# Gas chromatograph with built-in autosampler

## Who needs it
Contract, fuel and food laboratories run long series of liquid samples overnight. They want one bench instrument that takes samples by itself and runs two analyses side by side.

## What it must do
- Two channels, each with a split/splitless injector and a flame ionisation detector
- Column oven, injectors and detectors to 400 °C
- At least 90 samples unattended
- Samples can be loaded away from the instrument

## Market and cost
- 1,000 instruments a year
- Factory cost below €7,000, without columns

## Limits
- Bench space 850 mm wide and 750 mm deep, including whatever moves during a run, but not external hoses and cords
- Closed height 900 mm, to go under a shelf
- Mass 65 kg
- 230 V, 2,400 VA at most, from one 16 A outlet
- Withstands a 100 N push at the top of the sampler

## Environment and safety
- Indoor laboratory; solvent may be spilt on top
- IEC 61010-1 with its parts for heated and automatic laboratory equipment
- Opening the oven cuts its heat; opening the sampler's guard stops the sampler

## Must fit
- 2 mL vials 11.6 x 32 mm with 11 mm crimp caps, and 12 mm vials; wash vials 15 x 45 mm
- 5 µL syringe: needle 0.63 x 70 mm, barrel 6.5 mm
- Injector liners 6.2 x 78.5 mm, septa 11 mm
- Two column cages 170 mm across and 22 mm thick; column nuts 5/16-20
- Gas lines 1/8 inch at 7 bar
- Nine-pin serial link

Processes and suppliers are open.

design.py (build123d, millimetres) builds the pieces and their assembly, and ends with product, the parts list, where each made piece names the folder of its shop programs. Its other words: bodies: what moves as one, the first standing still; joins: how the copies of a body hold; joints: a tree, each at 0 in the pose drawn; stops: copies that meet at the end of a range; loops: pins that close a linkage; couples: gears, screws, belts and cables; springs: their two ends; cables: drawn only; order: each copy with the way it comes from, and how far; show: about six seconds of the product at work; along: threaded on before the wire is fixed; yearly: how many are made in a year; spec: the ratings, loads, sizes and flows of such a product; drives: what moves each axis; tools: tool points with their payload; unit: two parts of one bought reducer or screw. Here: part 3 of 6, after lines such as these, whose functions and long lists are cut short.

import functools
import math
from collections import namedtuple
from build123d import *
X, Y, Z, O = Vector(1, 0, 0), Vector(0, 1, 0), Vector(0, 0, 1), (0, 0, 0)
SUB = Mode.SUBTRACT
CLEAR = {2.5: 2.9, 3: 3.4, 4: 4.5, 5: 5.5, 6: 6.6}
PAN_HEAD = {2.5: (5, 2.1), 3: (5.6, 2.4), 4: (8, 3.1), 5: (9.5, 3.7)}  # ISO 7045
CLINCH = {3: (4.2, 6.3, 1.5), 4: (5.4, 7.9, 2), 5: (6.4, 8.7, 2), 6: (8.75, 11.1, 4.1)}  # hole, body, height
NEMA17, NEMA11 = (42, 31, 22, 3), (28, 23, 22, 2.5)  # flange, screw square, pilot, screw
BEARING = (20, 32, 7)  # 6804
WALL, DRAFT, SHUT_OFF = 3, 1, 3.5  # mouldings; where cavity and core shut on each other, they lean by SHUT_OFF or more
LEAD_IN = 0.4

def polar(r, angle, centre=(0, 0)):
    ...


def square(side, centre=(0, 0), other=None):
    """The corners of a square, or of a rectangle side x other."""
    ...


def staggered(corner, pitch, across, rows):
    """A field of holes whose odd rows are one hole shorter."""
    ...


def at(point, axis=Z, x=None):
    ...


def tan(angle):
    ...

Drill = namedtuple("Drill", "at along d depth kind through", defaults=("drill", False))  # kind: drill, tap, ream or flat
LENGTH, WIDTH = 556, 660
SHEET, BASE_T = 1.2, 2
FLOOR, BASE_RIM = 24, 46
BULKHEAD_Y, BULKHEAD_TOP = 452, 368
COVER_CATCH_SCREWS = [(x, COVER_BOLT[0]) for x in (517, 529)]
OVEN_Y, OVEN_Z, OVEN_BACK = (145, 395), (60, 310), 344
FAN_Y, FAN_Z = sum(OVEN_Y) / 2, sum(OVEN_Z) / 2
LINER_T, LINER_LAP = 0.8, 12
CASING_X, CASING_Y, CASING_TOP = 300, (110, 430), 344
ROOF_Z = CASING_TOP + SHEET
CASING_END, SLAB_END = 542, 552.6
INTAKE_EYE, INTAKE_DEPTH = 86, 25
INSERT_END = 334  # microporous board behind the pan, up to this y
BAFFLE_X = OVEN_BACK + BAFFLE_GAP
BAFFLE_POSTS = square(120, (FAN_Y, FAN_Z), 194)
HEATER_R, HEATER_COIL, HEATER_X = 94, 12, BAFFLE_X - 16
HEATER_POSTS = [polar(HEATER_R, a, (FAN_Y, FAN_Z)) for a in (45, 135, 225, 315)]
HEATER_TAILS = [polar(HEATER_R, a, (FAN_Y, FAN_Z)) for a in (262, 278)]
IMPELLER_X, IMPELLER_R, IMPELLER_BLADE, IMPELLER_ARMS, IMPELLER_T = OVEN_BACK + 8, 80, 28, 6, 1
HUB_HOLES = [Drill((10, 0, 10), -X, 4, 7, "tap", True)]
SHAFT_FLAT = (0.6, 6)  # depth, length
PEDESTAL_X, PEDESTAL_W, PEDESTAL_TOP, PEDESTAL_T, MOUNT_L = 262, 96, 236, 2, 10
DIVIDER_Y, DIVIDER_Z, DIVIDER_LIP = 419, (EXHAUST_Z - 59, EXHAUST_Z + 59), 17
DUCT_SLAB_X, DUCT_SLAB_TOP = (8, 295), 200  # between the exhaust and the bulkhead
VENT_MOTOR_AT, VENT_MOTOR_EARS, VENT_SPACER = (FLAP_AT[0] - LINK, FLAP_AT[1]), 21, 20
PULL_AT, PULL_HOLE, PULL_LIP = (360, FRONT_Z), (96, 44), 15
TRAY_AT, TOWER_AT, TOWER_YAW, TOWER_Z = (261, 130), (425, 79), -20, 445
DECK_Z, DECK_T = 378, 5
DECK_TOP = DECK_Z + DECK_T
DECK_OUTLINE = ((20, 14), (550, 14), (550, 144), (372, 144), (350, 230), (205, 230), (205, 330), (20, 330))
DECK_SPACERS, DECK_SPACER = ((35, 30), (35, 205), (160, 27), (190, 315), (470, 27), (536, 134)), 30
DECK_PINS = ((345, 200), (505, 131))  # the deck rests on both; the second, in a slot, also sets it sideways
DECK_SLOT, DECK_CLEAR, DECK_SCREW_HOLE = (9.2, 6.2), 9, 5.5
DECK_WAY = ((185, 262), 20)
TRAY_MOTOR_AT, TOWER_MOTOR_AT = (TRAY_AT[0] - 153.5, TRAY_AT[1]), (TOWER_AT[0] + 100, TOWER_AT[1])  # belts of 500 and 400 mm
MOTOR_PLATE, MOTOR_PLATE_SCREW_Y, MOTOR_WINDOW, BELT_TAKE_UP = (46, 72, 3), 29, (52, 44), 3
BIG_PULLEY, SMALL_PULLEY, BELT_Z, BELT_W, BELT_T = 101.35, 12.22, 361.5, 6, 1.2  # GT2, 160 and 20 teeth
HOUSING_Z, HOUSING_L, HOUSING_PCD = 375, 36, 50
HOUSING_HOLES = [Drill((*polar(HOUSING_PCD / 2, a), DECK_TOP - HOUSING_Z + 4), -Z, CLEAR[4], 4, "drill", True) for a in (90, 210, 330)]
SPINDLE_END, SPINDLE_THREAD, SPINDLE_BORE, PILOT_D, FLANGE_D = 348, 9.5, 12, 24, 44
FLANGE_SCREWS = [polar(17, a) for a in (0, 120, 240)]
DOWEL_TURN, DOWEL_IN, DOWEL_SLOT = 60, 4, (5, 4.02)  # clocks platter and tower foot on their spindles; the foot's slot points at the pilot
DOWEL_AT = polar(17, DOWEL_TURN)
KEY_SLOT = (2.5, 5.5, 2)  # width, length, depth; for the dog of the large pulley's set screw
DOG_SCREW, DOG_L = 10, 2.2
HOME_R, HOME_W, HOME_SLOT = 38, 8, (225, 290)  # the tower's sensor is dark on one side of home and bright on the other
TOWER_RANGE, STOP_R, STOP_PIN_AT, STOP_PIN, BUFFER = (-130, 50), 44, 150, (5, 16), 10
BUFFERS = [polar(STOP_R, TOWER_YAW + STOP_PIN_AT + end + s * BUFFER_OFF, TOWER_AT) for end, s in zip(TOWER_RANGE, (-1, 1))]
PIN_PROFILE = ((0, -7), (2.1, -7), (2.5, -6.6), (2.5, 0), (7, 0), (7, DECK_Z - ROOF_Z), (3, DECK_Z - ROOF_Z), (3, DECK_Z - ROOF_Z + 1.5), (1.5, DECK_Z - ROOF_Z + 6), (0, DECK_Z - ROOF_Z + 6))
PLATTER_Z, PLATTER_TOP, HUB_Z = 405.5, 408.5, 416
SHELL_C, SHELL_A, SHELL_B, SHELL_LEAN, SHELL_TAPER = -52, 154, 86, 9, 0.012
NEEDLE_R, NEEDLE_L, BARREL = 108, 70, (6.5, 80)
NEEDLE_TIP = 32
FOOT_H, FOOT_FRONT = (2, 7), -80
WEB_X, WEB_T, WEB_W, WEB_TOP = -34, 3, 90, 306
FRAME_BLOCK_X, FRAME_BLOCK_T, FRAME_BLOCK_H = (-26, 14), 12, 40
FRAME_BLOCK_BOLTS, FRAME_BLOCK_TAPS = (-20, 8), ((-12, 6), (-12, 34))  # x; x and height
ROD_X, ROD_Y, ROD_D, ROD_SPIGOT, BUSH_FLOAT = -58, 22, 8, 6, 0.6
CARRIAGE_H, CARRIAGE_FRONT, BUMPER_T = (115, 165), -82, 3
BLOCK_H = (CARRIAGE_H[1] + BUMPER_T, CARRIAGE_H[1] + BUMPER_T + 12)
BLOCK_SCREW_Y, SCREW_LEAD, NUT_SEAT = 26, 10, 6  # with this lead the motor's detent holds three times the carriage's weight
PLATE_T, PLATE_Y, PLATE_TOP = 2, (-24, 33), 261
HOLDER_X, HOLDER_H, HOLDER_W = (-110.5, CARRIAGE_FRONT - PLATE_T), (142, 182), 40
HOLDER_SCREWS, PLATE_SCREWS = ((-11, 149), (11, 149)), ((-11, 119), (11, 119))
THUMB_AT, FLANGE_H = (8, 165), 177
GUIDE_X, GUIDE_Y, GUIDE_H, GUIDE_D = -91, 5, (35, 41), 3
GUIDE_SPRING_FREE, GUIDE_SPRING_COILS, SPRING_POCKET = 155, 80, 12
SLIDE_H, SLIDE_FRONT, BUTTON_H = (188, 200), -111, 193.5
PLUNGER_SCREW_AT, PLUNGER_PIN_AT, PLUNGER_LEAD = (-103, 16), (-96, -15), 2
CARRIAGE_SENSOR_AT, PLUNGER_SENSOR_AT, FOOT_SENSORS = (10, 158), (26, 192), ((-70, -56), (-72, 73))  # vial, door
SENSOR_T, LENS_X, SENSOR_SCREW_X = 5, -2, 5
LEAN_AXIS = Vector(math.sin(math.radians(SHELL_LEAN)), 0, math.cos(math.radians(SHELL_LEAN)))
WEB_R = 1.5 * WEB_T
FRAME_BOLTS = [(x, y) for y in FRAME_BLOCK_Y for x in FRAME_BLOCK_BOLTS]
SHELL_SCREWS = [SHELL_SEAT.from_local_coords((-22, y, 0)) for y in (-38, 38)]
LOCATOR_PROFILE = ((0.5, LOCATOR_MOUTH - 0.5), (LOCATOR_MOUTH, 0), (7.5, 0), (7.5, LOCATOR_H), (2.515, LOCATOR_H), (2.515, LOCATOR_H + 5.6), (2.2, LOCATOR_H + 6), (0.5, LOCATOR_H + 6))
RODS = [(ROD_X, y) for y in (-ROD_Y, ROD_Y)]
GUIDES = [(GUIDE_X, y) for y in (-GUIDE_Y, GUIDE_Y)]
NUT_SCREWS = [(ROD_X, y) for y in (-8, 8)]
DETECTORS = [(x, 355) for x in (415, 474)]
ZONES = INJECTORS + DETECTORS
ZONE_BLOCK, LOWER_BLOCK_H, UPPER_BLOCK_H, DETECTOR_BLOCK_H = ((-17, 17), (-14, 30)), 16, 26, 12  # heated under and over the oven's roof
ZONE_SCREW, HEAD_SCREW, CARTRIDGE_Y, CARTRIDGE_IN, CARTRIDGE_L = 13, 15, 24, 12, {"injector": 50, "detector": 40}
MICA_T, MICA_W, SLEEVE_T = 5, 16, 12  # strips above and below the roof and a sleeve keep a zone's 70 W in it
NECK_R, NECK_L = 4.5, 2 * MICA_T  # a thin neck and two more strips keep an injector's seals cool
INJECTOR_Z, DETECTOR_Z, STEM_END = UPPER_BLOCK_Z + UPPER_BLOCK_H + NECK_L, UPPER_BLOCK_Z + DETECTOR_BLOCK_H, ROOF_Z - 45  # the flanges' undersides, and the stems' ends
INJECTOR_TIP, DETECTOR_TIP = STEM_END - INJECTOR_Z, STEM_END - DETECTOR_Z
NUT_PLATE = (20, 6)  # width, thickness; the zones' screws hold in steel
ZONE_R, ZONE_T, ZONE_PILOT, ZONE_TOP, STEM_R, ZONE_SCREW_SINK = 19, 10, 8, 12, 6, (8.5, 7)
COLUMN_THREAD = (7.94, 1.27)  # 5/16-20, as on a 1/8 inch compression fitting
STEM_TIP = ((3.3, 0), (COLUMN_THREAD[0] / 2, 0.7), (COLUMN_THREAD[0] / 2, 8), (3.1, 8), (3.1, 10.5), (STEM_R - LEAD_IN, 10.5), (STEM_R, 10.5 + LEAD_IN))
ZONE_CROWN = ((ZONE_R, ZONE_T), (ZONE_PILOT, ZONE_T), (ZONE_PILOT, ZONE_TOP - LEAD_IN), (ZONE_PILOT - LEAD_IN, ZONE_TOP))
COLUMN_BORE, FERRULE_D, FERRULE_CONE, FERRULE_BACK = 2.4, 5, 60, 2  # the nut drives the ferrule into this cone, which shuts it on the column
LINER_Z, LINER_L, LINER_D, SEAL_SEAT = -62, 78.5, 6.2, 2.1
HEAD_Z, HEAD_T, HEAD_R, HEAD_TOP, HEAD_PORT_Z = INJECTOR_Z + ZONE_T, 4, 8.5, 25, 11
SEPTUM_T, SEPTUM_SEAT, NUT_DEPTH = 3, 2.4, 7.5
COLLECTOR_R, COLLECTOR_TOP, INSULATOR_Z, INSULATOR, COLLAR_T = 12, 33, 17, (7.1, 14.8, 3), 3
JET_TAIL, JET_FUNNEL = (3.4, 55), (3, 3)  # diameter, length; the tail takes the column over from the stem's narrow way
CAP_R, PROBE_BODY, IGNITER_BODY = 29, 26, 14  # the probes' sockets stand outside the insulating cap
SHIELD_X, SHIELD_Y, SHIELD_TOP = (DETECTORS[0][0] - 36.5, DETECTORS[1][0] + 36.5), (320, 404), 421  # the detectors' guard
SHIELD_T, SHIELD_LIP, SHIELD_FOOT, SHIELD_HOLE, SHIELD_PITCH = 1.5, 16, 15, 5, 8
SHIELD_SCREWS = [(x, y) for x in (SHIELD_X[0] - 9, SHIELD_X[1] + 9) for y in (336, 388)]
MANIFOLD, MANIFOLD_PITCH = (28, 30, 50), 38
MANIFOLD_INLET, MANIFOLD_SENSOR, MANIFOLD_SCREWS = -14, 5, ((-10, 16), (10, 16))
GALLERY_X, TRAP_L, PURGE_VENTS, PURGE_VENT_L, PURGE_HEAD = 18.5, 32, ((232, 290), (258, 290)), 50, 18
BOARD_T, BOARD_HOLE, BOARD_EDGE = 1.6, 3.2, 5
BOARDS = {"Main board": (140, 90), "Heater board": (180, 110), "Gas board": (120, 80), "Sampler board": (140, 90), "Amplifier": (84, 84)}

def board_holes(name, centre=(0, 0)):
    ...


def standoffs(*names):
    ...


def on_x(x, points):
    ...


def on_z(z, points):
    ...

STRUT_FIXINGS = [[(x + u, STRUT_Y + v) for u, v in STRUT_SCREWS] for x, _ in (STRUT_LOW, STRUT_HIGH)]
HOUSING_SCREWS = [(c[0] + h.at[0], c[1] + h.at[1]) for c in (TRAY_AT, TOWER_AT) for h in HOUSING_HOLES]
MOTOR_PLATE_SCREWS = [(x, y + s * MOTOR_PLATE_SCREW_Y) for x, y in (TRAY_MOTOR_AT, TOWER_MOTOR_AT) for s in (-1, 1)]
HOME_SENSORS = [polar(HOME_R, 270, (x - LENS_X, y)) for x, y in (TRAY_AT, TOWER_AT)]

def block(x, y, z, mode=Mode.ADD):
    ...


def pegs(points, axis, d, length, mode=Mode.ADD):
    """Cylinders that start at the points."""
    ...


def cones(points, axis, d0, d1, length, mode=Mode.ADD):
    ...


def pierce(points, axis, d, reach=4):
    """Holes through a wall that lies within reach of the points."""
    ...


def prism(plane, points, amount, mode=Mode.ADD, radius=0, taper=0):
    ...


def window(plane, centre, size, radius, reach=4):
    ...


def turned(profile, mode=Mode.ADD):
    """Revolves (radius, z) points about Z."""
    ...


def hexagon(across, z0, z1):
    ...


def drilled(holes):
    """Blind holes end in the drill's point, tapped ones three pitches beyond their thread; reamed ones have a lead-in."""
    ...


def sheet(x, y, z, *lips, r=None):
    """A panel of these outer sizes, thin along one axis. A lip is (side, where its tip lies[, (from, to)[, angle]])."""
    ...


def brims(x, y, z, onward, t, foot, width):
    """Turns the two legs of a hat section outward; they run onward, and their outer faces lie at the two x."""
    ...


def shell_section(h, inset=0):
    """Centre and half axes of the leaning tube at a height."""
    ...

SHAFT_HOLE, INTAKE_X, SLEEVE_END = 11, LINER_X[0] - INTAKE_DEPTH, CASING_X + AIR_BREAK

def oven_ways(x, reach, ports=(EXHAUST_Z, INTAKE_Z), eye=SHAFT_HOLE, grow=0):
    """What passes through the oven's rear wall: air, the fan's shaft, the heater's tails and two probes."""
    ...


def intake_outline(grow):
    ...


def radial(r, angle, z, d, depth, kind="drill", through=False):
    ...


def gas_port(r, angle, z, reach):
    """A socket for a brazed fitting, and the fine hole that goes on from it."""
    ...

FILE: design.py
FERRULE_SEAT = (FERRULE_D - COLUMN_BORE) / 2 / tan(FERRULE_CONE / 2)

FLANGE_HOLES = [Drill((x, 0, ZONE_T), -Z, *size) for size in ((*ZONE_SCREW_SINK, "flat"), (CLEAR[3], ZONE_T, "drill", True)) for x in (-ZONE_SCREW, ZONE_SCREW)]
FLANGE_HOLES += [Drill((0, y, ZONE_T), -Z, 3, ZONE_T, "tap", True) for y in (-HEAD_SCREW, HEAD_SCREW)]
HEAD_HOLES = [Drill((0, y, HEAD_T), -Z, CLEAR[3], HEAD_T, "drill", True) for y in (-HEAD_SCREW, HEAD_SCREW)]
LINER_BORE = Drill((0, 0, ZONE_TOP), -Z, 7, ZONE_TOP - LINER_Z - 0.25)  # the liner's notched foot stands on the drill's cone
SEAL_MOUTH = LINER_D + 2 * SEAL_SEAT
SPLIT_PORT = gas_port(ZONE_R, 135, ZONE_T / 2, ZONE_R - 3)  # under the liner's seal
JET_BORE, JET_SEAT = Drill((0, 0, ZONE_TOP), -Z, 5, JET_TAIL[1] + 1), Drill((0, 0, ZONE_TOP), -Z, 8, 7.5, "tap")
HYDROGEN_PORT, AIR_PORT_HOLES = gas_port(ZONE_R, 225, ZONE_T / 2, ZONE_R - 3), gas_port(ZONE_R, 315, ZONE_T / 2, ZONE_R - 6)
AIR_RISER = Drill((*polar(6, 315), ZONE_TOP), -Z, 1.5, ZONE_TOP - ZONE_T / 2)  # the air comes up beside the jet


def zone_stem(tip):
    return (*[(r, tip + z) for r, z in STEM_TIP], (STEM_R, 0), (ZONE_R, 0))


def zone_body(tip, bore):
    """Stem, flange and pilot, with the ferrule's cone in the stem's end."""
    turned([(0, tip), *zone_stem(tip), *ZONE_CROWN, (0, ZONE_TOP)])
    drilled([bore, Drill((0, 0, tip), Z, COLUMN_BORE, ZONE_TOP - bore.depth - tip, "drill", True), *FLANGE_HOLES])
    cones([(0, 0, tip)], Z, FERRULE_D, COLUMN_BORE, FERRULE_SEAT, SUB)


def make_injector_body():
    """The liner stands proud of its mouth, where the head presses the O-ring into a chamfer; the neck keeps the block's heat from it."""
    with BuildPart() as part:
        zone_body(INJECTOR_TIP, LINER_BORE)
        turned([(NECK_R, -NECK_L), (ZONE_R, -NECK_L), (ZONE_R, 0), (NECK_R, 0)], SUB)
        cones([LINER_BORE.at], -Z, SEAL_MOUTH, LINER_D, SEAL_SEAT, SUB)
        drilled(SPLIT_PORT)
    return part.part


def make_detector_base():
    """The hydrogen runs down round the jet's tail and up through it with the column, and so sweeps the whole bore."""
    with BuildPart() as part:
        zone_body(DETECTOR_TIP, JET_BORE)
        drilled([JET_SEAT, *HYDROGEN_PORT, *AIR_PORT_HOLES, AIR_RISER])
    return part.part


HEAD_OUTLINE = ((ZONE_R, 0), (ZONE_R, HEAD_T), (HEAD_R, HEAD_T), (HEAD_R, HEAD_TOP - 10), (6.2, HEAD_TOP - 10), (6.2, HEAD_TOP - 8), (7, HEAD_TOP - 8), (7, HEAD_TOP - 0.7), (6.3, HEAD_TOP))  # M14 x 1
HEAD_UPPER_BORES = [Drill((0, 0, HEAD_TOP), -Z, 11, SEPTUM_SEAT, "flat"), Drill((0, 0, HEAD_TOP), -Z, 8, SEPTUM_SEAT + 0.6, "flat"), Drill((0, 0, HEAD_TOP), -Z, 2, HEAD_TOP - 7, "drill", True)]
HEAD_LOWER_BORES = [Drill(O, Z, 2 * ZONE_PILOT + 0.1, ZONE_TOP - ZONE_T + 0.05, "flat"), Drill(O, Z, 7, 7.3)]
CARRIER_PORT = gas_port(HEAD_R, 135, HEAD_PORT_Z, HEAD_R - 0.5)
PURGE_PORT = [radial(HEAD_R, 45, HEAD_PORT_Z, 5, 4), Drill((*polar(3.2, 45), HEAD_TOP - SEPTUM_SEAT - 0.6), -Z, 1.5, 11)]


def make_injector_head():
    """Two screws free it for a change of liner. The carrier enters over the liner; a little rises, sweeps the septum and leaves by the purge port."""
    with BuildPart() as part:
        turned([(0, 0), *HEAD_OUTLINE, (0, HEAD_TOP)])
        drilled(HEAD_UPPER_BORES + HEAD_LOWER_BORES + HEAD_HOLES + CARRIER_PORT + PURGE_PORT)
    return part.part


CAP_FLAT = 5.2  # the nut's boss has a vial cap's shape, so that the locator centres on both
SEPTUM_NUT = ((7, 0), (9.5, 0), (10, 0.5), (10, 10.5), (9.5, 11), (5.7, 11), (5.7, 13), (CAP_FLAT, 13.5), (2, 13.5), (0.75, 12.25), (0.75, NUT_DEPTH), (7, NUT_DEPTH))


def make_septum_nut():
    with BuildPart() as part:
        turned(SEPTUM_NUT)
    return part.part


COLLECTOR = ((ZONE_R, 0), (ZONE_R, HEAD_T), (COLLECTOR_R, HEAD_T), (COLLECTOR_R, COLLECTOR_TOP - 0.5), (COLLECTOR_R - 0.5, COLLECTOR_TOP))
CHIMNEY_THREAD = Drill((0, 0, COLLECTOR_TOP), -Z, 16, 8.5, "flat")  # M16 x 1
COLLECTOR_BORES = [Drill((0, 0, COLLECTOR_TOP), -Z, 15, COLLECTOR_TOP - INSULATOR_Z, "flat"), Drill((0, 0, COLLECTOR_TOP), -Z, 12, COLLECTOR_TOP, "drill", True), Drill(O, Z, 2 * ZONE_PILOT + 0.1, 5, "flat")]
COLLECTOR_PORTS = {name: radial(COLLECTOR_R, angle, z, 5, wall, "tap", True) for name, angle, z, wall in (("signal", 120, INSULATOR_Z + INSULATOR[2] + COLLAR_T / 2, 4.7), ("polariser", 60, 10, 6.4))}


def make_collector():
    """The earthed housing round the flame."""
    with BuildPart() as part:
        turned([(0, 0), *COLLECTOR, (0, COLLECTOR_TOP)])
        drilled([*COLLECTOR_BORES, CHIMNEY_THREAD, *HEAD_HOLES, *COLLECTOR_PORTS.values()])
    return part.part


TUBE_BORE, COLLAR_R = 5.5, 5.5
COLLECTOR_TUBE = ((3.5, -6), (3.5, 0), (COLLAR_R, 0), (COLLAR_R, COLLAR_T), (3.5, COLLAR_T), (3.5, 12))


def make_collector_tube():
    """The electrode: its collar lies between two insulators, and the signal probe's pin bears on it."""
    with BuildPart() as part:
        turned([(TUBE_BORE / 2, COLLECTOR_TUBE[0][1]), *COLLECTOR_TUBE, (TUBE_BORE / 2, COLLECTOR_TUBE[-1][1])])
    return part.part


CHIMNEY_BORE, CHIMNEY_R, CHIMNEY_L = 11, 11, 19
CHIMNEY = ((7.4, 0), (8, 0.6), (8, 8), (7.2, 8), (7.2, 10), (CHIMNEY_R, 10), (CHIMNEY_R, CHIMNEY_L - 0.5), (CHIMNEY_R - 0.5, CHIMNEY_L))
IGNITER_PORT = radial(CHIMNEY_R, 90, 14.3, 5, 6.4, "tap", True)


def make_chimney():
    """Clamps the insulators, and holds the igniter over the collector tube, where hydrogen and air have mixed."""
    with BuildPart() as part:
        turned([(CHIMNEY_BORE / 2, 0), *CHIMNEY, (CHIMNEY_BORE / 2, CHIMNEY_L)])
        drilled([IGNITER_PORT])
    return part.part


def make_detector_guard():
    """Keeps fingers and the hatch from the hot detectors, and lets the flames' gas out."""
    t, root = SHIELD_T, ROOF_Z + 2 * SHIELD_T
    (x0, y), (x1, _) = DETECTORS
    field = staggered(((x0 + x1) / 2 - 6.5 * SHIELD_PITCH, y - 3 * SHIELD_PITCH), SHIELD_PITCH, 14, 7)
    with BuildPart() as part:
        sheet(SHIELD_X, SHIELD_Y, (SHIELD_TOP - t, SHIELD_TOP), ("x-", root), ("x+", root), ("y-", SHIELD_TOP - SHIELD_LIP), ("y+", SHIELD_TOP - SHIELD_LIP))
        brims(SHIELD_X, sum(SHIELD_Y) / 2, root, -Z, t, SHIELD_FOOT, SHIELD_Y[1] - SHIELD_Y[0] - 4 * t)
        pierce(on_z(SHIELD_TOP, field), Z, SHIELD_HOLE)
        pierce(on_z(ROOF_Z, SHIELD_SCREWS), Z, CLEAR[3])
    return part.part


def block_holes(height):
    """For the stem, the two screws and the cartridge, which stands on the floor of its hole in the lowest block."""
    cartridge = Drill((0, CARTRIDGE_Y, 0), -Z, 6.5, *((CARTRIDGE_IN,) if height == LOWER_BLOCK_H else (height, "drill", True)))
    return [Drill(O, -Z, 2 * STEM_R + 0.1, height, "ream", True), cartridge, *[Drill((x, 0, 0), -Z, CLEAR[3], height, "drill", True) for x in (-ZONE_SCREW, ZONE_SCREW)]]


def heater_block(height):
    with BuildPart() as part:
        block(*ZONE_BLOCK, (-height, 0))
        drilled(block_holes(height))
    return part.part


def make_heater_block():
    return heater_block(LOWER_BLOCK_H)


def make_upper_block():
    """Heats the liner where the needle ends."""
    return heater_block(UPPER_BLOCK_H)


def make_detector_block():
    """Heats the flange that carries jet and collector."""
    return heater_block(DETECTOR_BLOCK_H)


NUT_PLATE_HOLES = [Drill(O, -Z, 2 * STEM_R + 0.5, NUT_PLATE[1], "drill", True), *[Drill((x, 0, 0), -Z, 3, NUT_PLATE[1], "tap", True) for x in (-ZONE_SCREW, ZONE_SCREW)]]


def make_nut_plate():
    """Takes a zone's two screws under its blocks, so that the hot aluminium is only pressed."""
    width, thick = NUT_PLATE
    with BuildPart() as part:
        block(ZONE_BLOCK[0], (-width / 2, width / 2), (-thick, 0))
        drilled(NUT_PLATE_HOLES)
    return part.part


MANIFOLD_HOLES = [
    Drill((GALLERY_X, 0, MANIFOLD[2] / 2), -Z, 3, MANIFOLD[2] / 2 - MANIFOLD_INLET - 2),  # from the valve's gallery to the outlet
    Drill((GALLERY_X, 0, MANIFOLD[2] / 2), -Z, 5, 6, "tap"),  # outlet
    Drill((0, 0, MANIFOLD_INLET), X, 5, 6.5, "tap"),  # inlet
    Drill((MANIFOLD[0], 0, MANIFOLD_INLET), -X, 8, 8, "tap"),  # valve; the core beyond its thread is the gallery
    Drill((MANIFOLD[0], 0, MANIFOLD_SENSOR), -X, 5, 6.5, "tap"),  # pressure sensor
    Drill((MANIFOLD[0], 0, MANIFOLD_INLET), -X, 4, 20, "ream", True),  # seat, in which the valve's nose seals off the inlet
    *[Drill((0, y, z), X, 3, 8, "tap") for y, z in MANIFOLD_SCREWS],
]


def make_manifold():
    with BuildPart() as part:
        block((0, MANIFOLD[0]), (-MANIFOLD[1] / 2, MANIFOLD[1] / 2), (-MANIFOLD[2] / 2, MANIFOLD[2] / 2))
        drilled(MANIFOLD_HOLES)
    return part.part


# ================================================================ sampler deck
DECK_HOLES = [Drill(p, -Z, 4, DECK_T, "tap", True) for p in on_z(DECK_T, HOUSING_SCREWS + MOTOR_PLATE_SCREWS + STRUT_FIXINGS[1] + COVER_CATCH_SCREWS + BUFFERS)]
DECK_HOLES += [Drill((x + SENSOR_SCREW_X, y, DECK_T), -Z, 3, DECK_T, "tap", True) for x, y in HOME_SENSORS]
DECK_HOLES += [Drill(p, -Z, CLEAR[3], DECK_T, "drill", True) for p in on_z(DECK_T, standoffs("Sampler board"))]


def make_deck():
    """Built up and tried on the bench, and then screwed into the cover with both spindles in place."""
    with BuildPart() as part:
        with BuildSketch() as plan:
            with BuildLine():
                Polyline(*DECK_OUTLINE, close=True)
            make_face()
            fillet(plan.vertices(), 6)
            with Locations(TRAY_AT, TOWER_AT):
                Circle(19.1, mode=SUB)
            with Locations(TRAY_MOTOR_AT, TOWER_MOTOR_AT):
                RectangleRounded(*MOTOR_WINDOW, 0.8, mode=SUB)
            with Locations(*DECK_SPACERS):
                Circle(DECK_SCREW_HOLE / 2, mode=SUB)
            with Locations(DECK_PINS[0]):
                Circle(DECK_CLEAR / 2, mode=SUB)
            with Locations(DECK_PINS[1]):
                SlotOverall(*DECK_SLOT, mode=SUB)
            with Locations(DECK_WAY[0]):
                Circle(DECK_WAY[1] / 2, mode=SUB)
        extrude(amount=DECK_T)
        drilled(DECK_HOLES)
    return part.part


def make_motor_plate():
    """Its slots tension the belt."""
    with BuildPart() as part:
        with BuildSketch():
            RectangleRounded(*MOTOR_PLATE[:2], 4)
            Circle(NEMA17[2] / 2 + 0.15, mode=SUB)
            with Locations(*square(NEMA17[1])):
                Circle(CLEAR[3] / 2, mode=SUB)
            with Locations((0, -MOTOR_PLATE_SCREW_Y), (0, MOTOR_PLATE_SCREW_Y)):
                SlotCenterToCenter(BELT_TAKE_UP, CLEAR[4], mode=SUB)
        extrude(amount=MOTOR_PLATE[2])
    return part.part


def make_deck_pin():
    with BuildPart() as part:
        turned(PIN_PROFILE)
    return part.part


SEAT = DECK_TOP - HOUSING_Z
HOUSING_OUTSIDE = ((18.5, 0), (19, 0.5), (19, SEAT), (30, SEAT), (30, SEAT + 4), (20, SEAT + 4), (20, HOUSING_L - 0.5), (19.5, HOUSING_L))
FIXED_SEAT_R, FREE_SEAT_R, WAVE_T = BEARING[1] / 2 - 0.005, BEARING[1] / 2 + 0.01, 1.5  # K7 above; H7 below, where the ring floats on a wave spring
HOUSING_INSIDE = ((16.5, 0), (FREE_SEAT_R, 0.5), (FREE_SEAT_R, BEARING[2] + WAVE_T), (14.6, BEARING[2] + WAVE_T), (14.6, HOUSING_L - BEARING[2]), (FIXED_SEAT_R, HOUSING_L - BEARING[2]), (FIXED_SEAT_R, HOUSING_L - 0.5), (16.5, HOUSING_L))


def make_housing():
    """Seats for two 6804 bearings."""
    with BuildPart() as part:
        turned([*HOUSING_OUTSIDE, *HOUSING_INSIDE[::-1]])
        drilled(HOUSING_HOLES)
    return part.part


BEARING_SPACER = (20.5, 24, HOUSING_L - 2 * BEARING[2])


def make_bearing_spacer():
    """Between the inner rings, so that the locknut clamps the pulley without loading the balls."""
    return ring(*BEARING_SPACER)


JOURNAL_R = BEARING[0] / 2 - 0.005  # h6; the locknut clamps the inner rings
BIG_HUB, SMALL_HUB = 8, 8.5  # set screws above the belt
KEY_Z = BELT_Z + BIG_HUB - SPINDLE_END
SPINDLE_TOP = {"tray": HUB_Z - SPINDLE_END, "tower": TOWER_Z + FOOT_H[0] - SPINDLE_END}


def spindle_outline(which):
    top, shoulder = SPINDLE_TOP[which], HOUSING_Z + HOUSING_L - SPINDLE_END
    under = max(top - 7, shoulder + 1)
    return [(9.3, 0), (JOURNAL_R, 0.7), (JOURNAL_R, shoulder), (11.8, shoulder), (11.8, under), (FLANGE_D / 2, under), (FLANGE_D / 2, top), (PILOT_D / 2 - 0.02, top), (PILOT_D / 2 - 0.02, top + 2.5), (PILOT_D / 2 - 0.5, top + 3)]


def spindle_holes(which):
    top = SPINDLE_TOP[which]
    thick = top - spindle_outline(which)[5][1]
    return [Drill((*DOWEL_AT, top), -Z, 3.98, DOWEL_IN, "ream", thick <= DOWEL_IN), *[Drill((x, y, top), -Z, 4, thick, "tap", True) for x, y in FLANGE_SCREWS]]


def spindle(which):
    """Hollow for the cables, M20 x 1 for the locknut; the slot and the dowel tie the pulley's home mark to what the flange carries."""
    with BuildPart() as part:
        turned([(SPINDLE_BORE / 2, 0), *spindle_outline(which), (SPINDLE_BORE / 2, SPINDLE_TOP[which] + 3)])
        drilled(spindle_holes(which))
        with BuildSketch(Plane.XZ.offset(KEY_SLOT[2] - BEARING[0] / 2)):
            with Locations((0, KEY_Z)):
                SlotOverall(KEY_SLOT[1], KEY_SLOT[0], rotation=90)
        extrude(amount=-KEY_SLOT[2], mode=SUB)
    return part.part


def make_tray_spindle():
    return spindle("tray")


def make_tower_spindle():
    return spindle("tower")


# ================================================================ inside the tower
FOOT_T = FOOT_H[1] - FOOT_H[0]
FOOT_HOLES = [Drill((*p, FOOT_T), -Z, d, FOOT_T, "ream", True) for p, d in (*[(rod, ROD_SPIGOT) for rod in RODS], ((0, 0), PILOT_D))]
FOOT_HOLES += [Drill(p, -Z, 4, FOOT_T, "tap", True) for p in on_z(FOOT_T, FRAME_BOLTS)] + [Drill((x + SENSOR_SCREW_X, y, FOOT_T), -Z, 3, FOOT_T, "tap", True) for x, y in FOOT_SENSORS]


def make_tower_foot():
    c, a, b = shell_section(sum(FOOT_H) / 2, WALL + 1)
    with BuildPart() as part:
        with BuildSketch():
            with BuildLine():
                for s in (-1, 1):  # arcs that follow the shell's rim
                    rim = lambda angle: (c + a * math.cos(math.radians(angle)), s * b * math.sin(math.radians(angle)))
                    front = math.degrees(math.acos((FOOT_FRONT - c) / a))
                    for angles in ((0, 8, 16), (16, 25, 35), (35, 48, 62), (62, 80, front)):
                        ThreePointArc(*map(rim, angles))
                Line(rim(front), (FOOT_FRONT, -rim(front)[1]))
            make_face()
            with Locations(*FLANGE_SCREWS):
                Circle(CLEAR[4] / 2, mode=SUB)
            with Locations((FOOT_SENSORS[0][0] + LENS_X, FOOT_SENSORS[0][1])):
                Circle(3, mode=SUB)  # the vial sensor looks through here
            with Locations(DOWEL_AT):
                SlotOverall(*DOWEL_SLOT, rotation=DOWEL_TURN, mode=SUB)
        extrude(amount=FOOT_T)
        drilled(FOOT_HOLES)
    return part.part


WEB_HOLES = [Drill((WEB_X, CARRIAGE_SENSOR_AT[0], CARRIAGE_SENSOR_AT[1] + SENSOR_SCREW_X), X, 3, WEB_T, "tap", True)]


def make_tower_frame():
    back, half = WEB_X + 29, WEB_W / 2
    with BuildPart() as part:
        sides = (FOOT_H[1], WEB_TOP - 12)
        sheet((WEB_X, WEB_X + WEB_T), (-half - WEB_R - WEB_T, half + WEB_R + WEB_T), (FOOT_H[1], WEB_TOP), ("y-", back, sides), ("y+", back, sides), ("z+", WEB_X - 36, (-half, half), 90 - SHELL_LEAN), r=WEB_R)
        pierce([(x, s * (half + WEB_R), FOOT_H[1] + h) for s in (-1, 1) for x, h in FRAME_BLOCK_TAPS], Y, CLEAR[4])
        pierce([(WEB_X, y, sum(BLOCK_H) / 2) for y in (-BLOCK_SCREW_Y, BLOCK_SCREW_Y)], X, CLEAR[4])
        pierce(SHELL_SCREWS, LEAN_AXIS, CLEAR[4])
        pierce([(WEB_X, 0, 260), (WEB_X, 0, 70)], X, 20)  # cable ways
        drilled(WEB_HOLES)
    return part.part


FRAME_BLOCK_HOLES = [Drill((x, 0, FRAME_BLOCK_H), -Z, CLEAR[4], FRAME_BLOCK_H, "drill", True) for x in FRAME_BLOCK_BOLTS]
FRAME_BLOCK_HOLES += [Drill((x, -FRAME_BLOCK_T / 2, h), Y, 4, FRAME_BLOCK_T, "tap", True) for x, h in FRAME_BLOCK_TAPS]


def make_frame_block():
    """Takes a push on the tower from the frame's flange into the foot."""
    with BuildPart() as part:
        block(FRAME_BLOCK_X, (-FRAME_BLOCK_T / 2, FRAME_BLOCK_T / 2), (0, FRAME_BLOCK_H))
        drilled(FRAME_BLOCK_HOLES)
    return part.part


ROD_L = BLOCK_H[1] - 0.5 - FOOT_H[1]
ROD_PROFILE = ((ROD_SPIGOT / 2 - LEAD_IN, 0.2 - FOOT_T), (ROD_SPIGOT / 2 + 0.015, 0.2 - FOOT_T + LEAD_IN), (ROD_SPIGOT / 2 + 0.015, 0), (ROD_D / 2, 0), (ROD_D / 2, ROD_L - LEAD_IN), (ROD_D / 2 - LEAD_IN, ROD_L))


def make_rod():
    """Pressed into the foot up to its shoulder."""
    with BuildPart() as part:
        turned([(0, ROD_PROFILE[0][1]), *ROD_PROFILE, (0, ROD_L)])
    return part.part


BLOCK_T = BLOCK_H[1] - BLOCK_H[0]
BLOCK_OUTLINE = ((-22, -22), (-12, -32), (WEB_X - ROD_X, -32), (WEB_X - ROD_X, 32), (-12, 32), (-22, 22))
BLOCK_HOLES = [Drill((0, y, BLOCK_T), -Z, ROD_D, BLOCK_T, "ream", True) for y in (-ROD_Y, ROD_Y)] + [Drill((0, 0, BLOCK_T), -Z, NEMA17[2] + 0.05, BLOCK_T, "ream", True)]
BLOCK_HOLES += [Drill(p, -Z, CLEAR[3], BLOCK_T, "drill", True) for p in on_z(BLOCK_T, square(NEMA17[1]))]
BLOCK_HOLES += [Drill((WEB_X - ROD_X, y, BLOCK_T / 2), -X, 4, 8, "tap") for y in (-BLOCK_SCREW_Y, BLOCK_SCREW_Y)]
ROD_CLAMPS = [Drill((0, s * 32, BLOCK_T / 2), Y * -s, 4, 32 - ROD_Y - 3, "tap", True) for s in (-1, 1)]
BLOCK_HOLES += ROD_CLAMPS


def make_rod_block():
    with BuildPart() as part:
        prism(Plane.XY, BLOCK_OUTLINE, BLOCK_T)
        drilled(BLOCK_HOLES)
    return part.part


CARRIAGE_T, NOSE = CARRIAGE_H[1] - CARRIAGE_H[0], CARRIAGE_FRONT - ROD_X
CARRIAGE_OUTLINE = ((NOSE, -16), (-9, -31), (9, -31), (14, -14), (14, 14), (9, 31), (-9, 31), (NOSE, 16))
CARRIAGE_HOLES = [Drill((0, y, CARRIAGE_T), -Z, 12, CARRIAGE_T, "ream", True) for y in (-ROD_Y, ROD_Y)]
CARRIAGE_HOLES += [Drill((0, 0, CARRIAGE_T), -Z, 23, NUT_SEAT, "flat"), Drill((0, 0, CARRIAGE_T), -Z, 10.3, CARRIAGE_T, "drill", True)]
CARRIAGE_HOLES += [Drill((0, y, CARRIAGE_T - NUT_SEAT), -Z, 3, 6, "tap") for _, y in NUT_SCREWS]
CARRIAGE_HOLES += [Drill((NOSE, y, h - CARRIAGE_H[0]), X, 3, 8, "tap") for y, h in HOLDER_SCREWS + PLATE_SCREWS]


def make_carriage():
    with BuildPart() as part:
        prism(Plane.XY, CARRIAGE_OUTLINE, CARRIAGE_T)
        drilled(CARRIAGE_HOLES)
    return part.part


PLATE_NUT = (CARRIAGE_FRONT, PLUNGER_SENSOR_AT[0], PLUNGER_SENSOR_AT[1] + SENSOR_SCREW_X)


def make_syringe_plate():
    with BuildPart() as part:
        sheet((HOLDER_X[1], CARRIAGE_FRONT), PLATE_Y, (CARRIAGE_H[0], PLATE_TOP), ("z+", PLUNGER_SCREW_AT[0] - 17))
        pierce(on_x(CARRIAGE_FRONT, HOLDER_SCREWS + PLATE_SCREWS), X, CLEAR[3])
        pierce(on_z(PLATE_TOP, square(NEMA11[1], PLUNGER_SCREW_AT)), Z, CLEAR[2.5])
        pierce(on_z(PLATE_TOP, [PLUNGER_SCREW_AT]), Z, NEMA11[2] + 0.3)
        pierce(on_z(PLATE_TOP, [PLUNGER_PIN_AT]), Z, 4.2)
        pierce([PLATE_NUT], X, CLINCH[3][0])
    return part.part


GROOVE = (BARREL[0] + 0.1, -NEEDLE_R + BARREL[0] / 2)  # width, floor
FLANGE_SLOT = (2.1, -NEEDLE_R + 6.5)
HOLDER_HOLES = [Drill((x, y, HOLDER_H[1]), -Z, GUIDE_D + 0.1, HOLDER_H[1] - HOLDER_H[0] - SPRING_POCKET + 1, "ream", True) for x, y in GUIDES] + [Drill((x, y, HOLDER_H[0]), Z, 4.6, SPRING_POCKET, "flat") for x, y in GUIDES] + [Drill((*PLUNGER_PIN_AT, HOLDER_H[1]), -Z, 3.97, 11, "ream")]
HOLDER_HOLES += [Drill((HOLDER_X[0], y, h), X, CLEAR[3], HOLDER_X[1] - HOLDER_X[0], "drill", True) for y, h in HOLDER_SCREWS] + [Drill((HOLDER_X[0], *THUMB_AT), X, 4, 9, "tap")]


def make_syringe_holder():
    with BuildPart() as part:
        block(HOLDER_X, (-HOLDER_W / 2, HOLDER_W / 2), HOLDER_H)
        block((HOLDER_X[0], GROOVE[1]), (-GROOVE[0] / 2, GROOVE[0] / 2), HOLDER_H, SUB)
        block((HOLDER_X[0], FLANGE_SLOT[1]), (-HOLDER_W, HOLDER_W), (FLANGE_H - FLANGE_SLOT[0] / 2, FLANGE_H + FLANGE_SLOT[0] / 2), SUB)
        drilled(HOLDER_HOLES)
    return part.part


SLIDE_T = SLIDE_H[1] - SLIDE_H[0]
BUTTON_SLOT, WIRE_SLOT = (12, 3, -NEEDLE_R + 4.5), (2.5, -NEEDLE_R + 1)
SLIDE_HOLES = [Drill((*PLUNGER_PIN_AT, SLIDE_H[1]), -Z, 4.1, SLIDE_T, "ream", True), Drill((*PLUNGER_SCREW_AT, SLIDE_H[1]), -Z, 8, SLIDE_T, "tap", True)]


def make_plunger_slide():
    with BuildPart() as part:
        with BuildSketch(Plane.XY.offset(SLIDE_H[0])) as outline:
            with BuildLine():
                Polyline((SLIDE_FRONT, -21), (-91, -21), (-91, -10), (-96, -6), (-96, 10), (-92, 18), (-92, 30), (SLIDE_FRONT, 30), close=True)
            make_face()
            fillet([outline.vertices().sort_by_distance((-96, y, 0))[0] for y in (-6, 10)], 4.5)
        extrude(amount=SLIDE_T)
        with BuildSketch(Plane.YZ.offset(SLIDE_FRONT)):
            with Locations((0, BUTTON_H)):
                SlotOverall(*BUTTON_SLOT[:2])
        extrude(amount=BUTTON_SLOT[2] - SLIDE_FRONT, mode=SUB)
        block((SLIDE_FRONT, WIRE_SLOT[1]), (-WIRE_SLOT[0] / 2, WIRE_SLOT[0] / 2), (SLIDE_H[0], BUTTON_H), SUB)
        drilled(SLIDE_HOLES)
    return part.part


GUIDE_T = GUIDE_H[1] - GUIDE_H[0]
GUIDE_HOLES = [Drill((0, 0, GUIDE_T), -Z, 5, GUIDE_T, "ream", True)] + [Drill((x + NEEDLE_R, y, GUIDE_T), -Z, GUIDE_D, GUIDE_T, "tap", True) for x, y in GUIDES]
GUIDE_OUTLINE = ((-5, -4), (13, -8.5), (21, -8.5), (21, 8.5), (13, 8.5), (-5, 4))
GUIDE_ROD_L, GUIDE_HEAD = HOLDER_H[1] - GUIDE_H[0], (5, 1.5)


def make_guide_foot():
    with BuildPart() as part:
        prism(Plane.XY, GUIDE_OUTLINE, GUIDE_T)
        drilled(GUIDE_HOLES)
    return part.part


def make_guide_rod():
    with BuildPart() as part:
        pegs([(0, 0, 0)], Z, GUIDE_D, GUIDE_ROD_L)
        pegs([(0, 0, GUIDE_ROD_L)], Z, *GUIDE_HEAD)
    return part.part


GUIDE_SPRING = (0.4, 4.2, HOLDER_H[0] + SPRING_POCKET - GUIDE_H[1])  # wire, outside, fitted length


def make_guide_spring():
    wire, outside, length = GUIDE_SPRING
    return ring(outside - 2 * wire, outside, length)


def make_locator():
    with BuildPart() as part:
        turned(LOCATOR_PROFILE)
    return part.part


# ================================================================ circuit boards
def bare_board(name):
    with BuildPart() as part:
        with BuildSketch():
            Rectangle(*BOARDS[name])
            with Locations(*board_holes(name)):
                Circle(BOARD_HOLE / 2, mode=SUB)
        extrude(amount=BOARD_T)
    return part.part


def make_main_board():
    return bare_board("Main board")


def make_heater_board():
    return bare_board("Heater board")


def make_gas_board():
    return bare_board("Gas board")


def make_sampler_board():
    return bare_board("Sampler board")


def make_amplifier():
    return bare_board("Amplifier")


# ================================================================ bought parts
def lathe_shape(*profile):
    with BuildPart() as part:
        turned(profile)
    return part.part


def ring(bore, outside, length, z=0):
    return lathe_shape((bore / 2, z), (outside / 2, z), (outside / 2, z + length), (bore / 2, z + length))


def shank(d, length):
    return (0, -length), (0.38 * d, -length), (d / 2, 0.12 * d - length), (d / 2, 0)


def make_pan_screw(d, length, head=None):
    across, high = head or PAN_HEAD[d]
    with BuildPart() as part:
        turned([*shank(d, length), (across / 2, 0), (across / 2, 0.45 * high), (0.3 * across, high), (0, high)])
        for size in ((0.5 * across, 0.12 * across), (0.12 * across, 0.5 * across)):
            with Locations((0, 0, high)):
                Box(*size, high, mode=SUB)
    return part.part


def socket(across, top, depth):
    with BuildSketch(Plane.XY.offset(top), mode=Mode.PRIVATE) as key:
        RegularPolygon(across / 2, 6, major_radius=False)
    extrude(key.sketch, -depth, mode=SUB)


def make_cap_screw(d, length):
    with BuildPart() as part:
        turned([*shank(d, length), (0.75 * d + 0.5, 0), (0.75 * d + 0.5, d), (0, d)])
        socket(d / 2 + 1, d, 0.55 * d)
    return part.part


def make_dog_screw():
    with BuildPart() as part:
        turned([(0, -DOG_SCREW), (KEY_SLOT[0] / 2 - 0.02, -DOG_SCREW), (KEY_SLOT[0] / 2 - 0.02, DOG_L - DOG_SCREW), (2, DOG_L - DOG_SCREW), (2, 0), (0, 0)])
        socket(2, 0, 2.5)
    return part.part


def make_set_screw(d, length):
    with BuildPart() as part:
        turned([*shank(d, length), (0, 0)])
        socket(d / 2, 0, 0.39 * length)
    return part.part


def make_shoulder_screw(d, shoulder, length, thread):
    """Origin at the shoulder's seat."""
    top = length + 0.75 * shoulder
    with BuildPart() as part:
        turned([*shank(d, thread), (shoulder / 2, 0), (shoulder / 2, length), (shoulder / 2 + 2, length), (shoulder / 2 + 2, top), (0, top)])
        socket(shoulder / 2, top, 2)
    return part.part


def make_rivet(grip):
    return lathe_shape((0, 2.4), (2.2, 1.8), (3.5, 0), (2, 0), (2, -grip), (3.5, -grip), (2.2, -grip - 1.8), (0, -grip - 2.4))

def make_clinch_nut(d):
    hole, body, high = CLINCH[d]
    return lathe_shape((d / 2, -0.9), (hole / 2, -0.9), (hole / 2, 0), (body / 2, 0), (body / 2, high), (d / 2, high))


def make_nut(d, across, high):
    with BuildPart() as part:
        hexagon(across, 0, high)
        pierce([O], Z, d, high + 1)
    return part.part


def make_dowel(d, length):
    return lathe_shape((0, 0), (0.4 * d, 0), (d / 2, 0.1 * d), (d / 2, length - 0.1 * d), (0.4 * d, length), (0, length))


def make_grooved_pin(d, length):
    """The first half stands 0.04 proud."""
    r = d / 2
    return lathe_shape((0, 0), (0.4 * d, 0), (r + 0.04, 0.1 * d), (r + 0.04, length / 2 - 1), (r, length / 2), (r, length - 0.1 * d), (0.4 * d, length), (0, length))


def make_stop_nut():
    with BuildPart() as part:
        hexagon(8, 0, 4.7)
        cones([(0, 0, 4.7)], Z, 7.5, 6.4, 1.5)
        pierce([O], Z, 5, 7)
    return part.part


def make_spacer(d, length, stud):
    """Hexagonal, tapped at z = 0; at its top a stud of that length, or tapped too."""
    with BuildPart() as part:
        hexagon(2 * d - 1, 0, length)
        pegs([O], Z, d, 9, SUB)
        pegs([(0, 0, length)], Z if stud else -Z, d, stud or 9, Mode.ADD if stud else SUB)
    return part.part


def make_screwed_part(d, thread, body, length, bore=0, flats=False):
    """A fitting, valve, sensor or switch: a threaded stub toward -z under a round or hexagonal body."""
    with BuildPart() as part:
        pegs([O], -Z, d, thread)
        if flats:
            hexagon(body, 0, length)
        else:
            pegs([O], Z, body, length)
        if bore:
            pierce([O], Z, bore, length + thread)
    return part.part


def make_valve():
    with BuildPart() as part:
        add(make_screwed_part(8, 6, 19, 30))
        pegs([O], -Z, 3.98, 17.5)
        pegs([(0, 0, -8)], -Z, 2, 10, SUB)
        pierce([(0, 0, GALLERY_X - MANIFOLD[0])], X, 1.8, 3)
    return part.part


GAUGE_PORT = Drill((0, -PURGE_HEAD / 2, PURGE_HEAD / 2 - PURGE_VENT_L), Y, 5, 6, "flat")


def make_purge_vent():
    """The regulator lies behind the panel, its mouth outside; the gauge port in its head is on the injector's side."""
    half = PURGE_HEAD / 2
    with BuildPart() as part:
        turned([(0, -PURGE_VENT_L), (7, -PURGE_VENT_L), (7, 0), (5, 0), (5, 8), (4.3, 8), (4.3, 20), (0, 20)])
        block((-half, half), (-half, half), (-PURGE_VENT_L, PURGE_HEAD - PURGE_VENT_L))
        pierce([O], Z, 1.7, PURGE_VENT_L)
        drilled([GAUGE_PORT, GAUGE_PORT._replace(d=1.5, depth=half)])
    return part.part


def make_probe(thread, pin, body, tip=0.75):
    """An M5 feed-through with a ceramic core; its sprung pin or glowing tip reaches so far from the seat."""
    return lathe_shape((0, -pin), (tip, -pin), (tip, -thread), (2.5, -thread), (2.5, 0), (4, 0), (4, body), (0, body))


JET_TIP = 1.2


def make_jet():
    """A ceramic collar insulates its tip from its threaded base; the funnel in its tail catches the column."""
    r, end = JET_TAIL[0] / 2, -JET_TAIL[1]
    return lathe_shape((0.5, end + JET_FUNNEL[1]), (JET_FUNNEL[0] / 2, end), (r, end), (r, -5), (4, -5), (4, 0), (4.5, 0), (4.5, 2), (2, 2), (2, 6), (JET_TIP, 6), (JET_TIP, 11), (0.5, 11))


def make_ferrule():
    """Drawn from the stem's end face."""
    return lathe_shape((0.4, -FERRULE_BACK), (FERRULE_D / 2, -FERRULE_BACK), (FERRULE_D / 2, 0), (COLUMN_BORE / 2, FERRULE_SEAT), (0.4, FERRULE_SEAT))


COLUMN_NUT = (-5, 6)


def make_column_nut():
    with BuildPart() as part:
        hexagon(11, *COLUMN_NUT)
        pegs([(0, 0, -FERRULE_BACK)], Z, COLUMN_THREAD[0], 10, SUB)
        pierce([O], Z, 1, 6)
    return part.part


def make_liner():
    with BuildPart() as part:
        add(ring(4, 6.2, LINER_L))
        block((-4, 4), (-1, 1), (0, 2), SUB)  # notches for the split flow
    return part.part


def make_o_ring(middle, cord):
    with BuildPart() as part:
        Torus(middle / 2, cord / 2)
    return part.part


def make_mica_plate():
    with BuildPart() as part:
        block(ZONE_BLOCK[0], (-MICA_W / 2, MICA_W / 2), (0, MICA_T))
        pierce([O], Z, 12.2, MICA_T + 1)
        pierce([(x, 0, 0) for x in (-ZONE_SCREW, ZONE_SCREW)], Z, CLEAR[3], MICA_T + 1)
    return part.part


def round_block(grow):
    return [(low - grow, high + grow) for low, high in ZONE_BLOCK]


def sleeve(top, block_top):
    block(*round_block(SLEEVE_T), (0, top - ROOF_Z - 0.2))
    block(*round_block(0.3), (0, block_top - ROOF_Z + 0.3), SUB)


def make_injector_sleeve():
    """Its lid lies between the block and the flange, round the mica strips."""
    with BuildPart() as part:
        sleeve(INJECTOR_Z, INJECTOR_Z - NECK_L)
        block(round_block(0.3)[0], (-MICA_W / 2 - 0.3, MICA_W / 2 + 0.3), (0, INJECTOR_Z - ROOF_Z), SUB)
        pegs([(0, CARTRIDGE_Y, 0)], Z, 7, INJECTOR_Z - ROOF_Z, SUB)
    return part.part


def make_detector_sleeve():
    with BuildPart() as part:
        sleeve(DETECTOR_Z, DETECTOR_Z)
    return part.part


def make_detector_cap():
    """Stands on the block round flange and collector, and is slit for the gas fittings and the cartridge's leads."""
    top, (x, y) = ZONE_T + COLLECTOR_TOP, round_block(SLEEVE_T)
    with BuildPart() as part:
        pegs([O], Z, 2 * CAP_R, top)
        block(x, (0, y[1]), (0, SLEEVE_T))
        pegs([O], Z, 2 * ZONE_R + 0.6, ZONE_T + HEAD_T + 3.3, SUB)
        pegs([O], Z, 2 * COLLECTOR_R + 0.6, top, SUB)
        for hole in (HYDROGEN_PORT[0], AIR_PORT_HOLES[0]):
            with Locations(Plane(O, x_dir=-hole.along, z_dir=Z)):
                Box(CAP_R + 1, 10, ZONE_T + 0.5, align=(Align.MIN, Align.CENTER, Align.MIN), mode=SUB)
        block((-3.5, 3.5), (0, CAP_R + 1), (0, SLEEVE_T + 8), SUB)
        for hole in COLLECTOR_PORTS.values():
            pegs([Vector(hole.at) + Z * ZONE_T + hole.along], -hole.along, 8.4, CAP_R, SUB)
    return part.part


def make_door_pull():
    length, width = (size - 0.4 for size in PULL_HOLE)
    with BuildPart() as part:
        prism(Plane.XY, [square(length + 8, other=width + 8)[k] for k in (0, 1, 3, 2)], 2, radius=5)
        prism(Plane.XY.offset(-24), [square(length, other=width)[k] for k in (0, 1, 3, 2)], 24, radius=3)
        for s in (-1, 1):
            prism(Plane.XZ.offset(-5), [(s * length / 2, -WALL - 0.1), (s * (length / 2 + 0.9), -WALL - 0.1), (s * (length / 2 + 0.9), -WALL - 0.8), (s * length / 2, -WALL - 6)], 10)
        window(Plane.XY.offset(-11.25), (0, 0), (length - 3, width - 3), 1.5, 11.25)
        window(Plane.XY, (0, -PULL_LIP / 2), (length - 3, width - 3 - PULL_LIP), 1.5, 2)  # four fingers hook under the long lip
    return part.part


def make_earth_lug():
    with BuildPart() as part:
        pegs([O], Z, 9, 0.8)
        block((-2, 2), (0, 8), (0, 0.8))
        block((-2, 2), (7, 14), (0, 4))
        pierce([O], Z, 4.3)
    return part.part


def make_flanged_bush():
    return lathe_shape((3.02, -3.2), (4.015, -3.2), (4.015, 0), (6, 0), (6, 1), (3.02, 1))


def motor_cavity(shaft, core, length):
    """Room for the rotor; a motor's face is at z = 0 and its shaft points to +z."""
    pegs([(0, 0, -length + 4)], Z, core + 0.2, length - 8, SUB)
    pegs([(0, 0, -5)], Z, shaft + 0.06, 10, SUB)


def make_stepper(frame, length, shaft):
    flange, screws, pilot, d = frame
    with BuildPart() as part:
        with BuildSketch() as face:
            Rectangle(flange, flange)
            chamfer(face.vertices(), flange / 12)
        extrude(amount=-length)
        pegs([O], Z, pilot, 2)
        pegs(on_z(0, square(screws)), -Z, d, 1.5 * d, SUB)
        motor_cavity(shaft, flange / 2, length)
    return part.part


def make_rotor(core, length, shaft, out):
    return lathe_shape((0, -length + 4.05), (core / 2, -length + 4.05), (core / 2, -4.05), (shaft / 2, -4.05), (shaft / 2, out - 0.4), (shaft / 2 - 0.4, out), (0, out))


ENCODER, FAN_SHAFT = (30, 8), 118


def make_encoder_stepper():
    with BuildPart() as part:
        add(make_stepper(NEMA17, MOTOR_L, 5))
        pegs([(0, 0, -MOTOR_L)], -Z, *ENCODER)
    return part.part


def make_fan_rotor():
    """The hub's set screw stands in a short flat, which drives it and keeps it from walking."""
    depth, length = SHAFT_FLAT
    middle = IMPELLER_X + HUB_HOLES[0].at[2] - (PEDESTAL_X - MOUNT_L)
    with BuildPart() as part:
        add(make_rotor(40, 80, 7.98, FAN_SHAFT))
        block((4 - depth, 5), (-4, 4), (middle - length / 2, middle + length / 2), SUB)
    return part.part


def make_fan_motor():
    with BuildPart() as part:
        turned([(0, -80), (34, -80), (40, -74), (40, 0), (0, 0)])
        pegs(on_z(0, square(46)), -Z, 4, 8, SUB)
        motor_cavity(8, 40, 80)
    return part.part


def make_vent_motor():
    with BuildPart() as part:
        pegs([O], -Z, 32, 28)
        with BuildSketch():
            SlotCenterToCenter(2 * VENT_MOTOR_EARS, 8)
            with Locations((-VENT_MOTOR_EARS, 0), (VENT_MOTOR_EARS, 0)):
                Circle(CLEAR[3] / 2, mode=SUB)
        extrude(amount=-1)
        motor_cavity(6, 16, 28)
    return part.part


def make_mount():
    with BuildPart() as part:
        pegs([O], Z, 15, MOUNT_L)
        pegs([O], -Z, 4, 6)
        pegs([(0, 0, MOUNT_L)], -Z, 4, 6.5, SUB)
    return part.part


def make_big_pulley():
    """A stock pulley; its supplier adds the home slot and the stop pin's hole."""
    with BuildPart() as part:
        turned([(10.01, -4.5), (BIG_PULLEY / 2, -4.5), (BIG_PULLEY / 2, 4.5), (18, 4.5), (18, 11.5), (11.8, 11.5), (11.8, 13.5), (10.01, 13.5)])
        with BuildSketch(Plane(O, x_dir=X.rotate(Axis.Z, HOME_SLOT[0]), z_dir=Y.rotate(Axis.Z, HOME_SLOT[0] + 180))):
            with Locations((HOME_R, 0)):
                Rectangle(HOME_W, 10)
        revolve(axis=Axis.Z, revolution_arc=HOME_SLOT[1] - HOME_SLOT[0], mode=SUB)
        pierce([(*polar(STOP_R, STOP_PIN_AT), 0)], Z, STOP_PIN[0] - 0.03, 5)
        pegs([(0, 0, BIG_HUB)], Y, 4, 20, SUB)
    return part.part


def make_small_pulley():
    with BuildPart() as part:
        turned([(2.51, -4.5), (8, -4.5), (8, -3.5), (SMALL_PULLEY / 2, -3.5), (SMALL_PULLEY / 2, 3.5), (8, 3.5), (8, 12), (2.51, 12)])
        pegs([(0, 0, SMALL_HUB)], Y, 3, 10, SUB)
    return part.part


def make_belt(centres):
    """About the large pulley, the small one toward +x."""
    with BuildPart() as part:
        with BuildSketch():
            for grow, mode in ((BELT_T, Mode.ADD), (0.01, SUB)):
                big, small = BIG_PULLEY / 2 + grow, SMALL_PULLEY / 2 + grow
                leave = math.degrees(math.acos((big - small) / centres))
                with BuildLine():
                    ThreePointArc(polar(big, leave), (-big, 0), polar(big, -leave))
                    ThreePointArc(polar(small, leave, (centres, 0)), (centres + small, 0), polar(small, -leave, (centres, 0)))
                    for s in (-1, 1):
                        Line(polar(big, s * leave), polar(small, s * leave, (centres, 0)))
                make_face(mode=mode)
        extrude(amount=BELT_W / 2, both=True)
    return part.part


def make_carriage_nut():
    with BuildPart() as part:
        turned([(4.03, -11), (5.1, -11), (5.1, 0), (11, 0), (11, 3.5), (4.03, 3.5)])
        pierce([(0, y, 0) for _, y in NUT_SCREWS], Z, CLEAR[3])
    return part.part


def make_floating_bush():
    """Its bore is long toward the other rod, so that it only keeps the carriage from turning."""
    with BuildPart() as part:
        with BuildSketch():
            Circle(12.03 / 2)
            SlotCenterToCenter(BUSH_FLOAT, ROD_D + 0.04, rotation=90, mode=SUB)
        extrude(amount=12)
    return part.part


def make_sensor():
    """It looks out of its upper face."""
    with BuildPart() as part:
        block((-6, 9), (-3.5, 3.5), (0, SENSOR_T))
        pegs([(LENS_X, 0, SENSOR_T)], -Z, 4, 0.3, SUB)
        pierce([(SENSOR_SCREW_X, 0, 2)], Z, CLEAR[3])
    return part.part


def make_syringe():
    """From the needle's tip."""
    r, top, flange = BARREL[0] / 2, NEEDLE_L + BARREL[1], FLANGE_H - NEEDLE_TIP
    return lathe_shape((0, 0), (0.315, 1), (0.315, NEEDLE_L), (r, NEEDLE_L), (r, flange - 1), (6, flange - 1), (6, flange + 1), (r, flange + 1), (r, top), (0.53, top), (0.53, NEEDLE_L + 10), (0, NEEDLE_L + 10))


def make_plunger():
    button = BUTTON_H - NEEDLE_TIP
    return lathe_shape((0, NEEDLE_L + 10), (0.5, NEEDLE_L + 10), (0.5, button - 1.48), (4, button - 1.48), (4, button + 1.48), (0, button + 1.48))


def make_vial(size, cap, eye):
    r, high = size[0] / 2, size[1]
    return lathe_shape((0, 0), (r - 0.5, 0), (r, 0.5), (r, high - 8), (cap / 2 - 1, high - 6), (cap / 2, high - 6), (cap / 2, high - 0.5), (cap / 2 - 0.5, high), (eye / 2, high), (eye / 2, high - 0.5), (0.6, high - 0.5), (0.6, high - 8), (r - 1, high - 10), (r - 1, 1), (0, 1))


def make_oven_heater():
    with BuildPart() as part:
        with Locations(at((HEATER_X, FAN_Y, FAN_Z), X)):
            Torus(HEATER_R, HEATER_COIL / 2)
        pegs(on_x(BAFFLE_X, HEATER_POSTS), -X, HEATER_COIL + 2, BAFFLE_X - HEATER_X + HEATER_COIL / 2 + 2)
        pegs(on_x(BAFFLE_X, HEATER_POSTS), -X, 4, 9, SUB)
        pegs(on_x(HEATER_X, HEATER_TAILS), -X, 6, HEATER_X - CASING_X + 12)
    return part.part


def behind_pan(grow):
    with BuildPart() as body:
        extrude(intake_outline(grow), INTAKE_X - CASING_X, dir=-X)
        block((CASING_X, INTAKE_X), (INSERT_END + grow, WIDTH), OVEN_Z, SUB)
    return body.part


def make_intake_insulation():
    """The wall is thin here, so it is of a better board."""
    with BuildPart() as part:
        add(behind_pan(0))
        pierce(on_x(CASING_X, [(FAN_Y, FAN_Z)]), X, SHAFT_HOLE, INTAKE_DEPTH)
    return part.part


def make_slab(which):
    (y0, y1), (z0, z1), inside = OVEN_Y, OVEN_Z, (OVEN_BACK - 1, SLAB_END)
    with BuildPart() as part:
        if which == "floor":
            block(inside, (y0 - 2, y1 + 2), (FLOOR, z0 - 1))
        elif which == "side":
            block(inside, (CASING_Y[0], y0 - 2), (FLOOR, CASING_TOP))
            pierce(on_z(CASING_TOP, DECK_PINS), Z, 11, 9)
        elif which == "roof":
            block(inside, (y0 - 2, y1 + 2), (z1 + 1, CASING_TOP))
            for zone in ZONES:
                block(*[[c + u for u in span] for c, span in zip(zone, round_block(1))], (z1, CASING_TOP), SUB)
            pierce(on_z(CASING_TOP, [*DECK_PINS, *SHIELD_SCREWS]), Z, 11, 9)
        elif which == "duct":
            block(DUCT_SLAB_X, (DIVIDER_Y + SHEET + 0.3, BULKHEAD_Y - 0.3), (FLOOR, DUCT_SLAB_TOP))
        else:
            block((CASING_X, inside[0]), CASING_Y, (FLOOR, CASING_TOP))
            oven_ways(CASING_X, 50, grow=LINER_T + 0.3)
            extrude(Location(X * -0.3) * intake_outline(0.3), INTAKE_DEPTH + 1, dir=X, mode=SUB)
            add(behind_pan(0.3), mode=SUB)
            pegs(on_x(inside[0], BAFFLE_POSTS), -X, 10, 4, SUB)
            pierce(on_z(CASING_TOP, DECK_PINS), Z, 11, 9)
        pierce([(SLAB_END, FAN_Y, FLOOR)], Y, 6, WIDTH)  # clears the base's bend
    return part.part
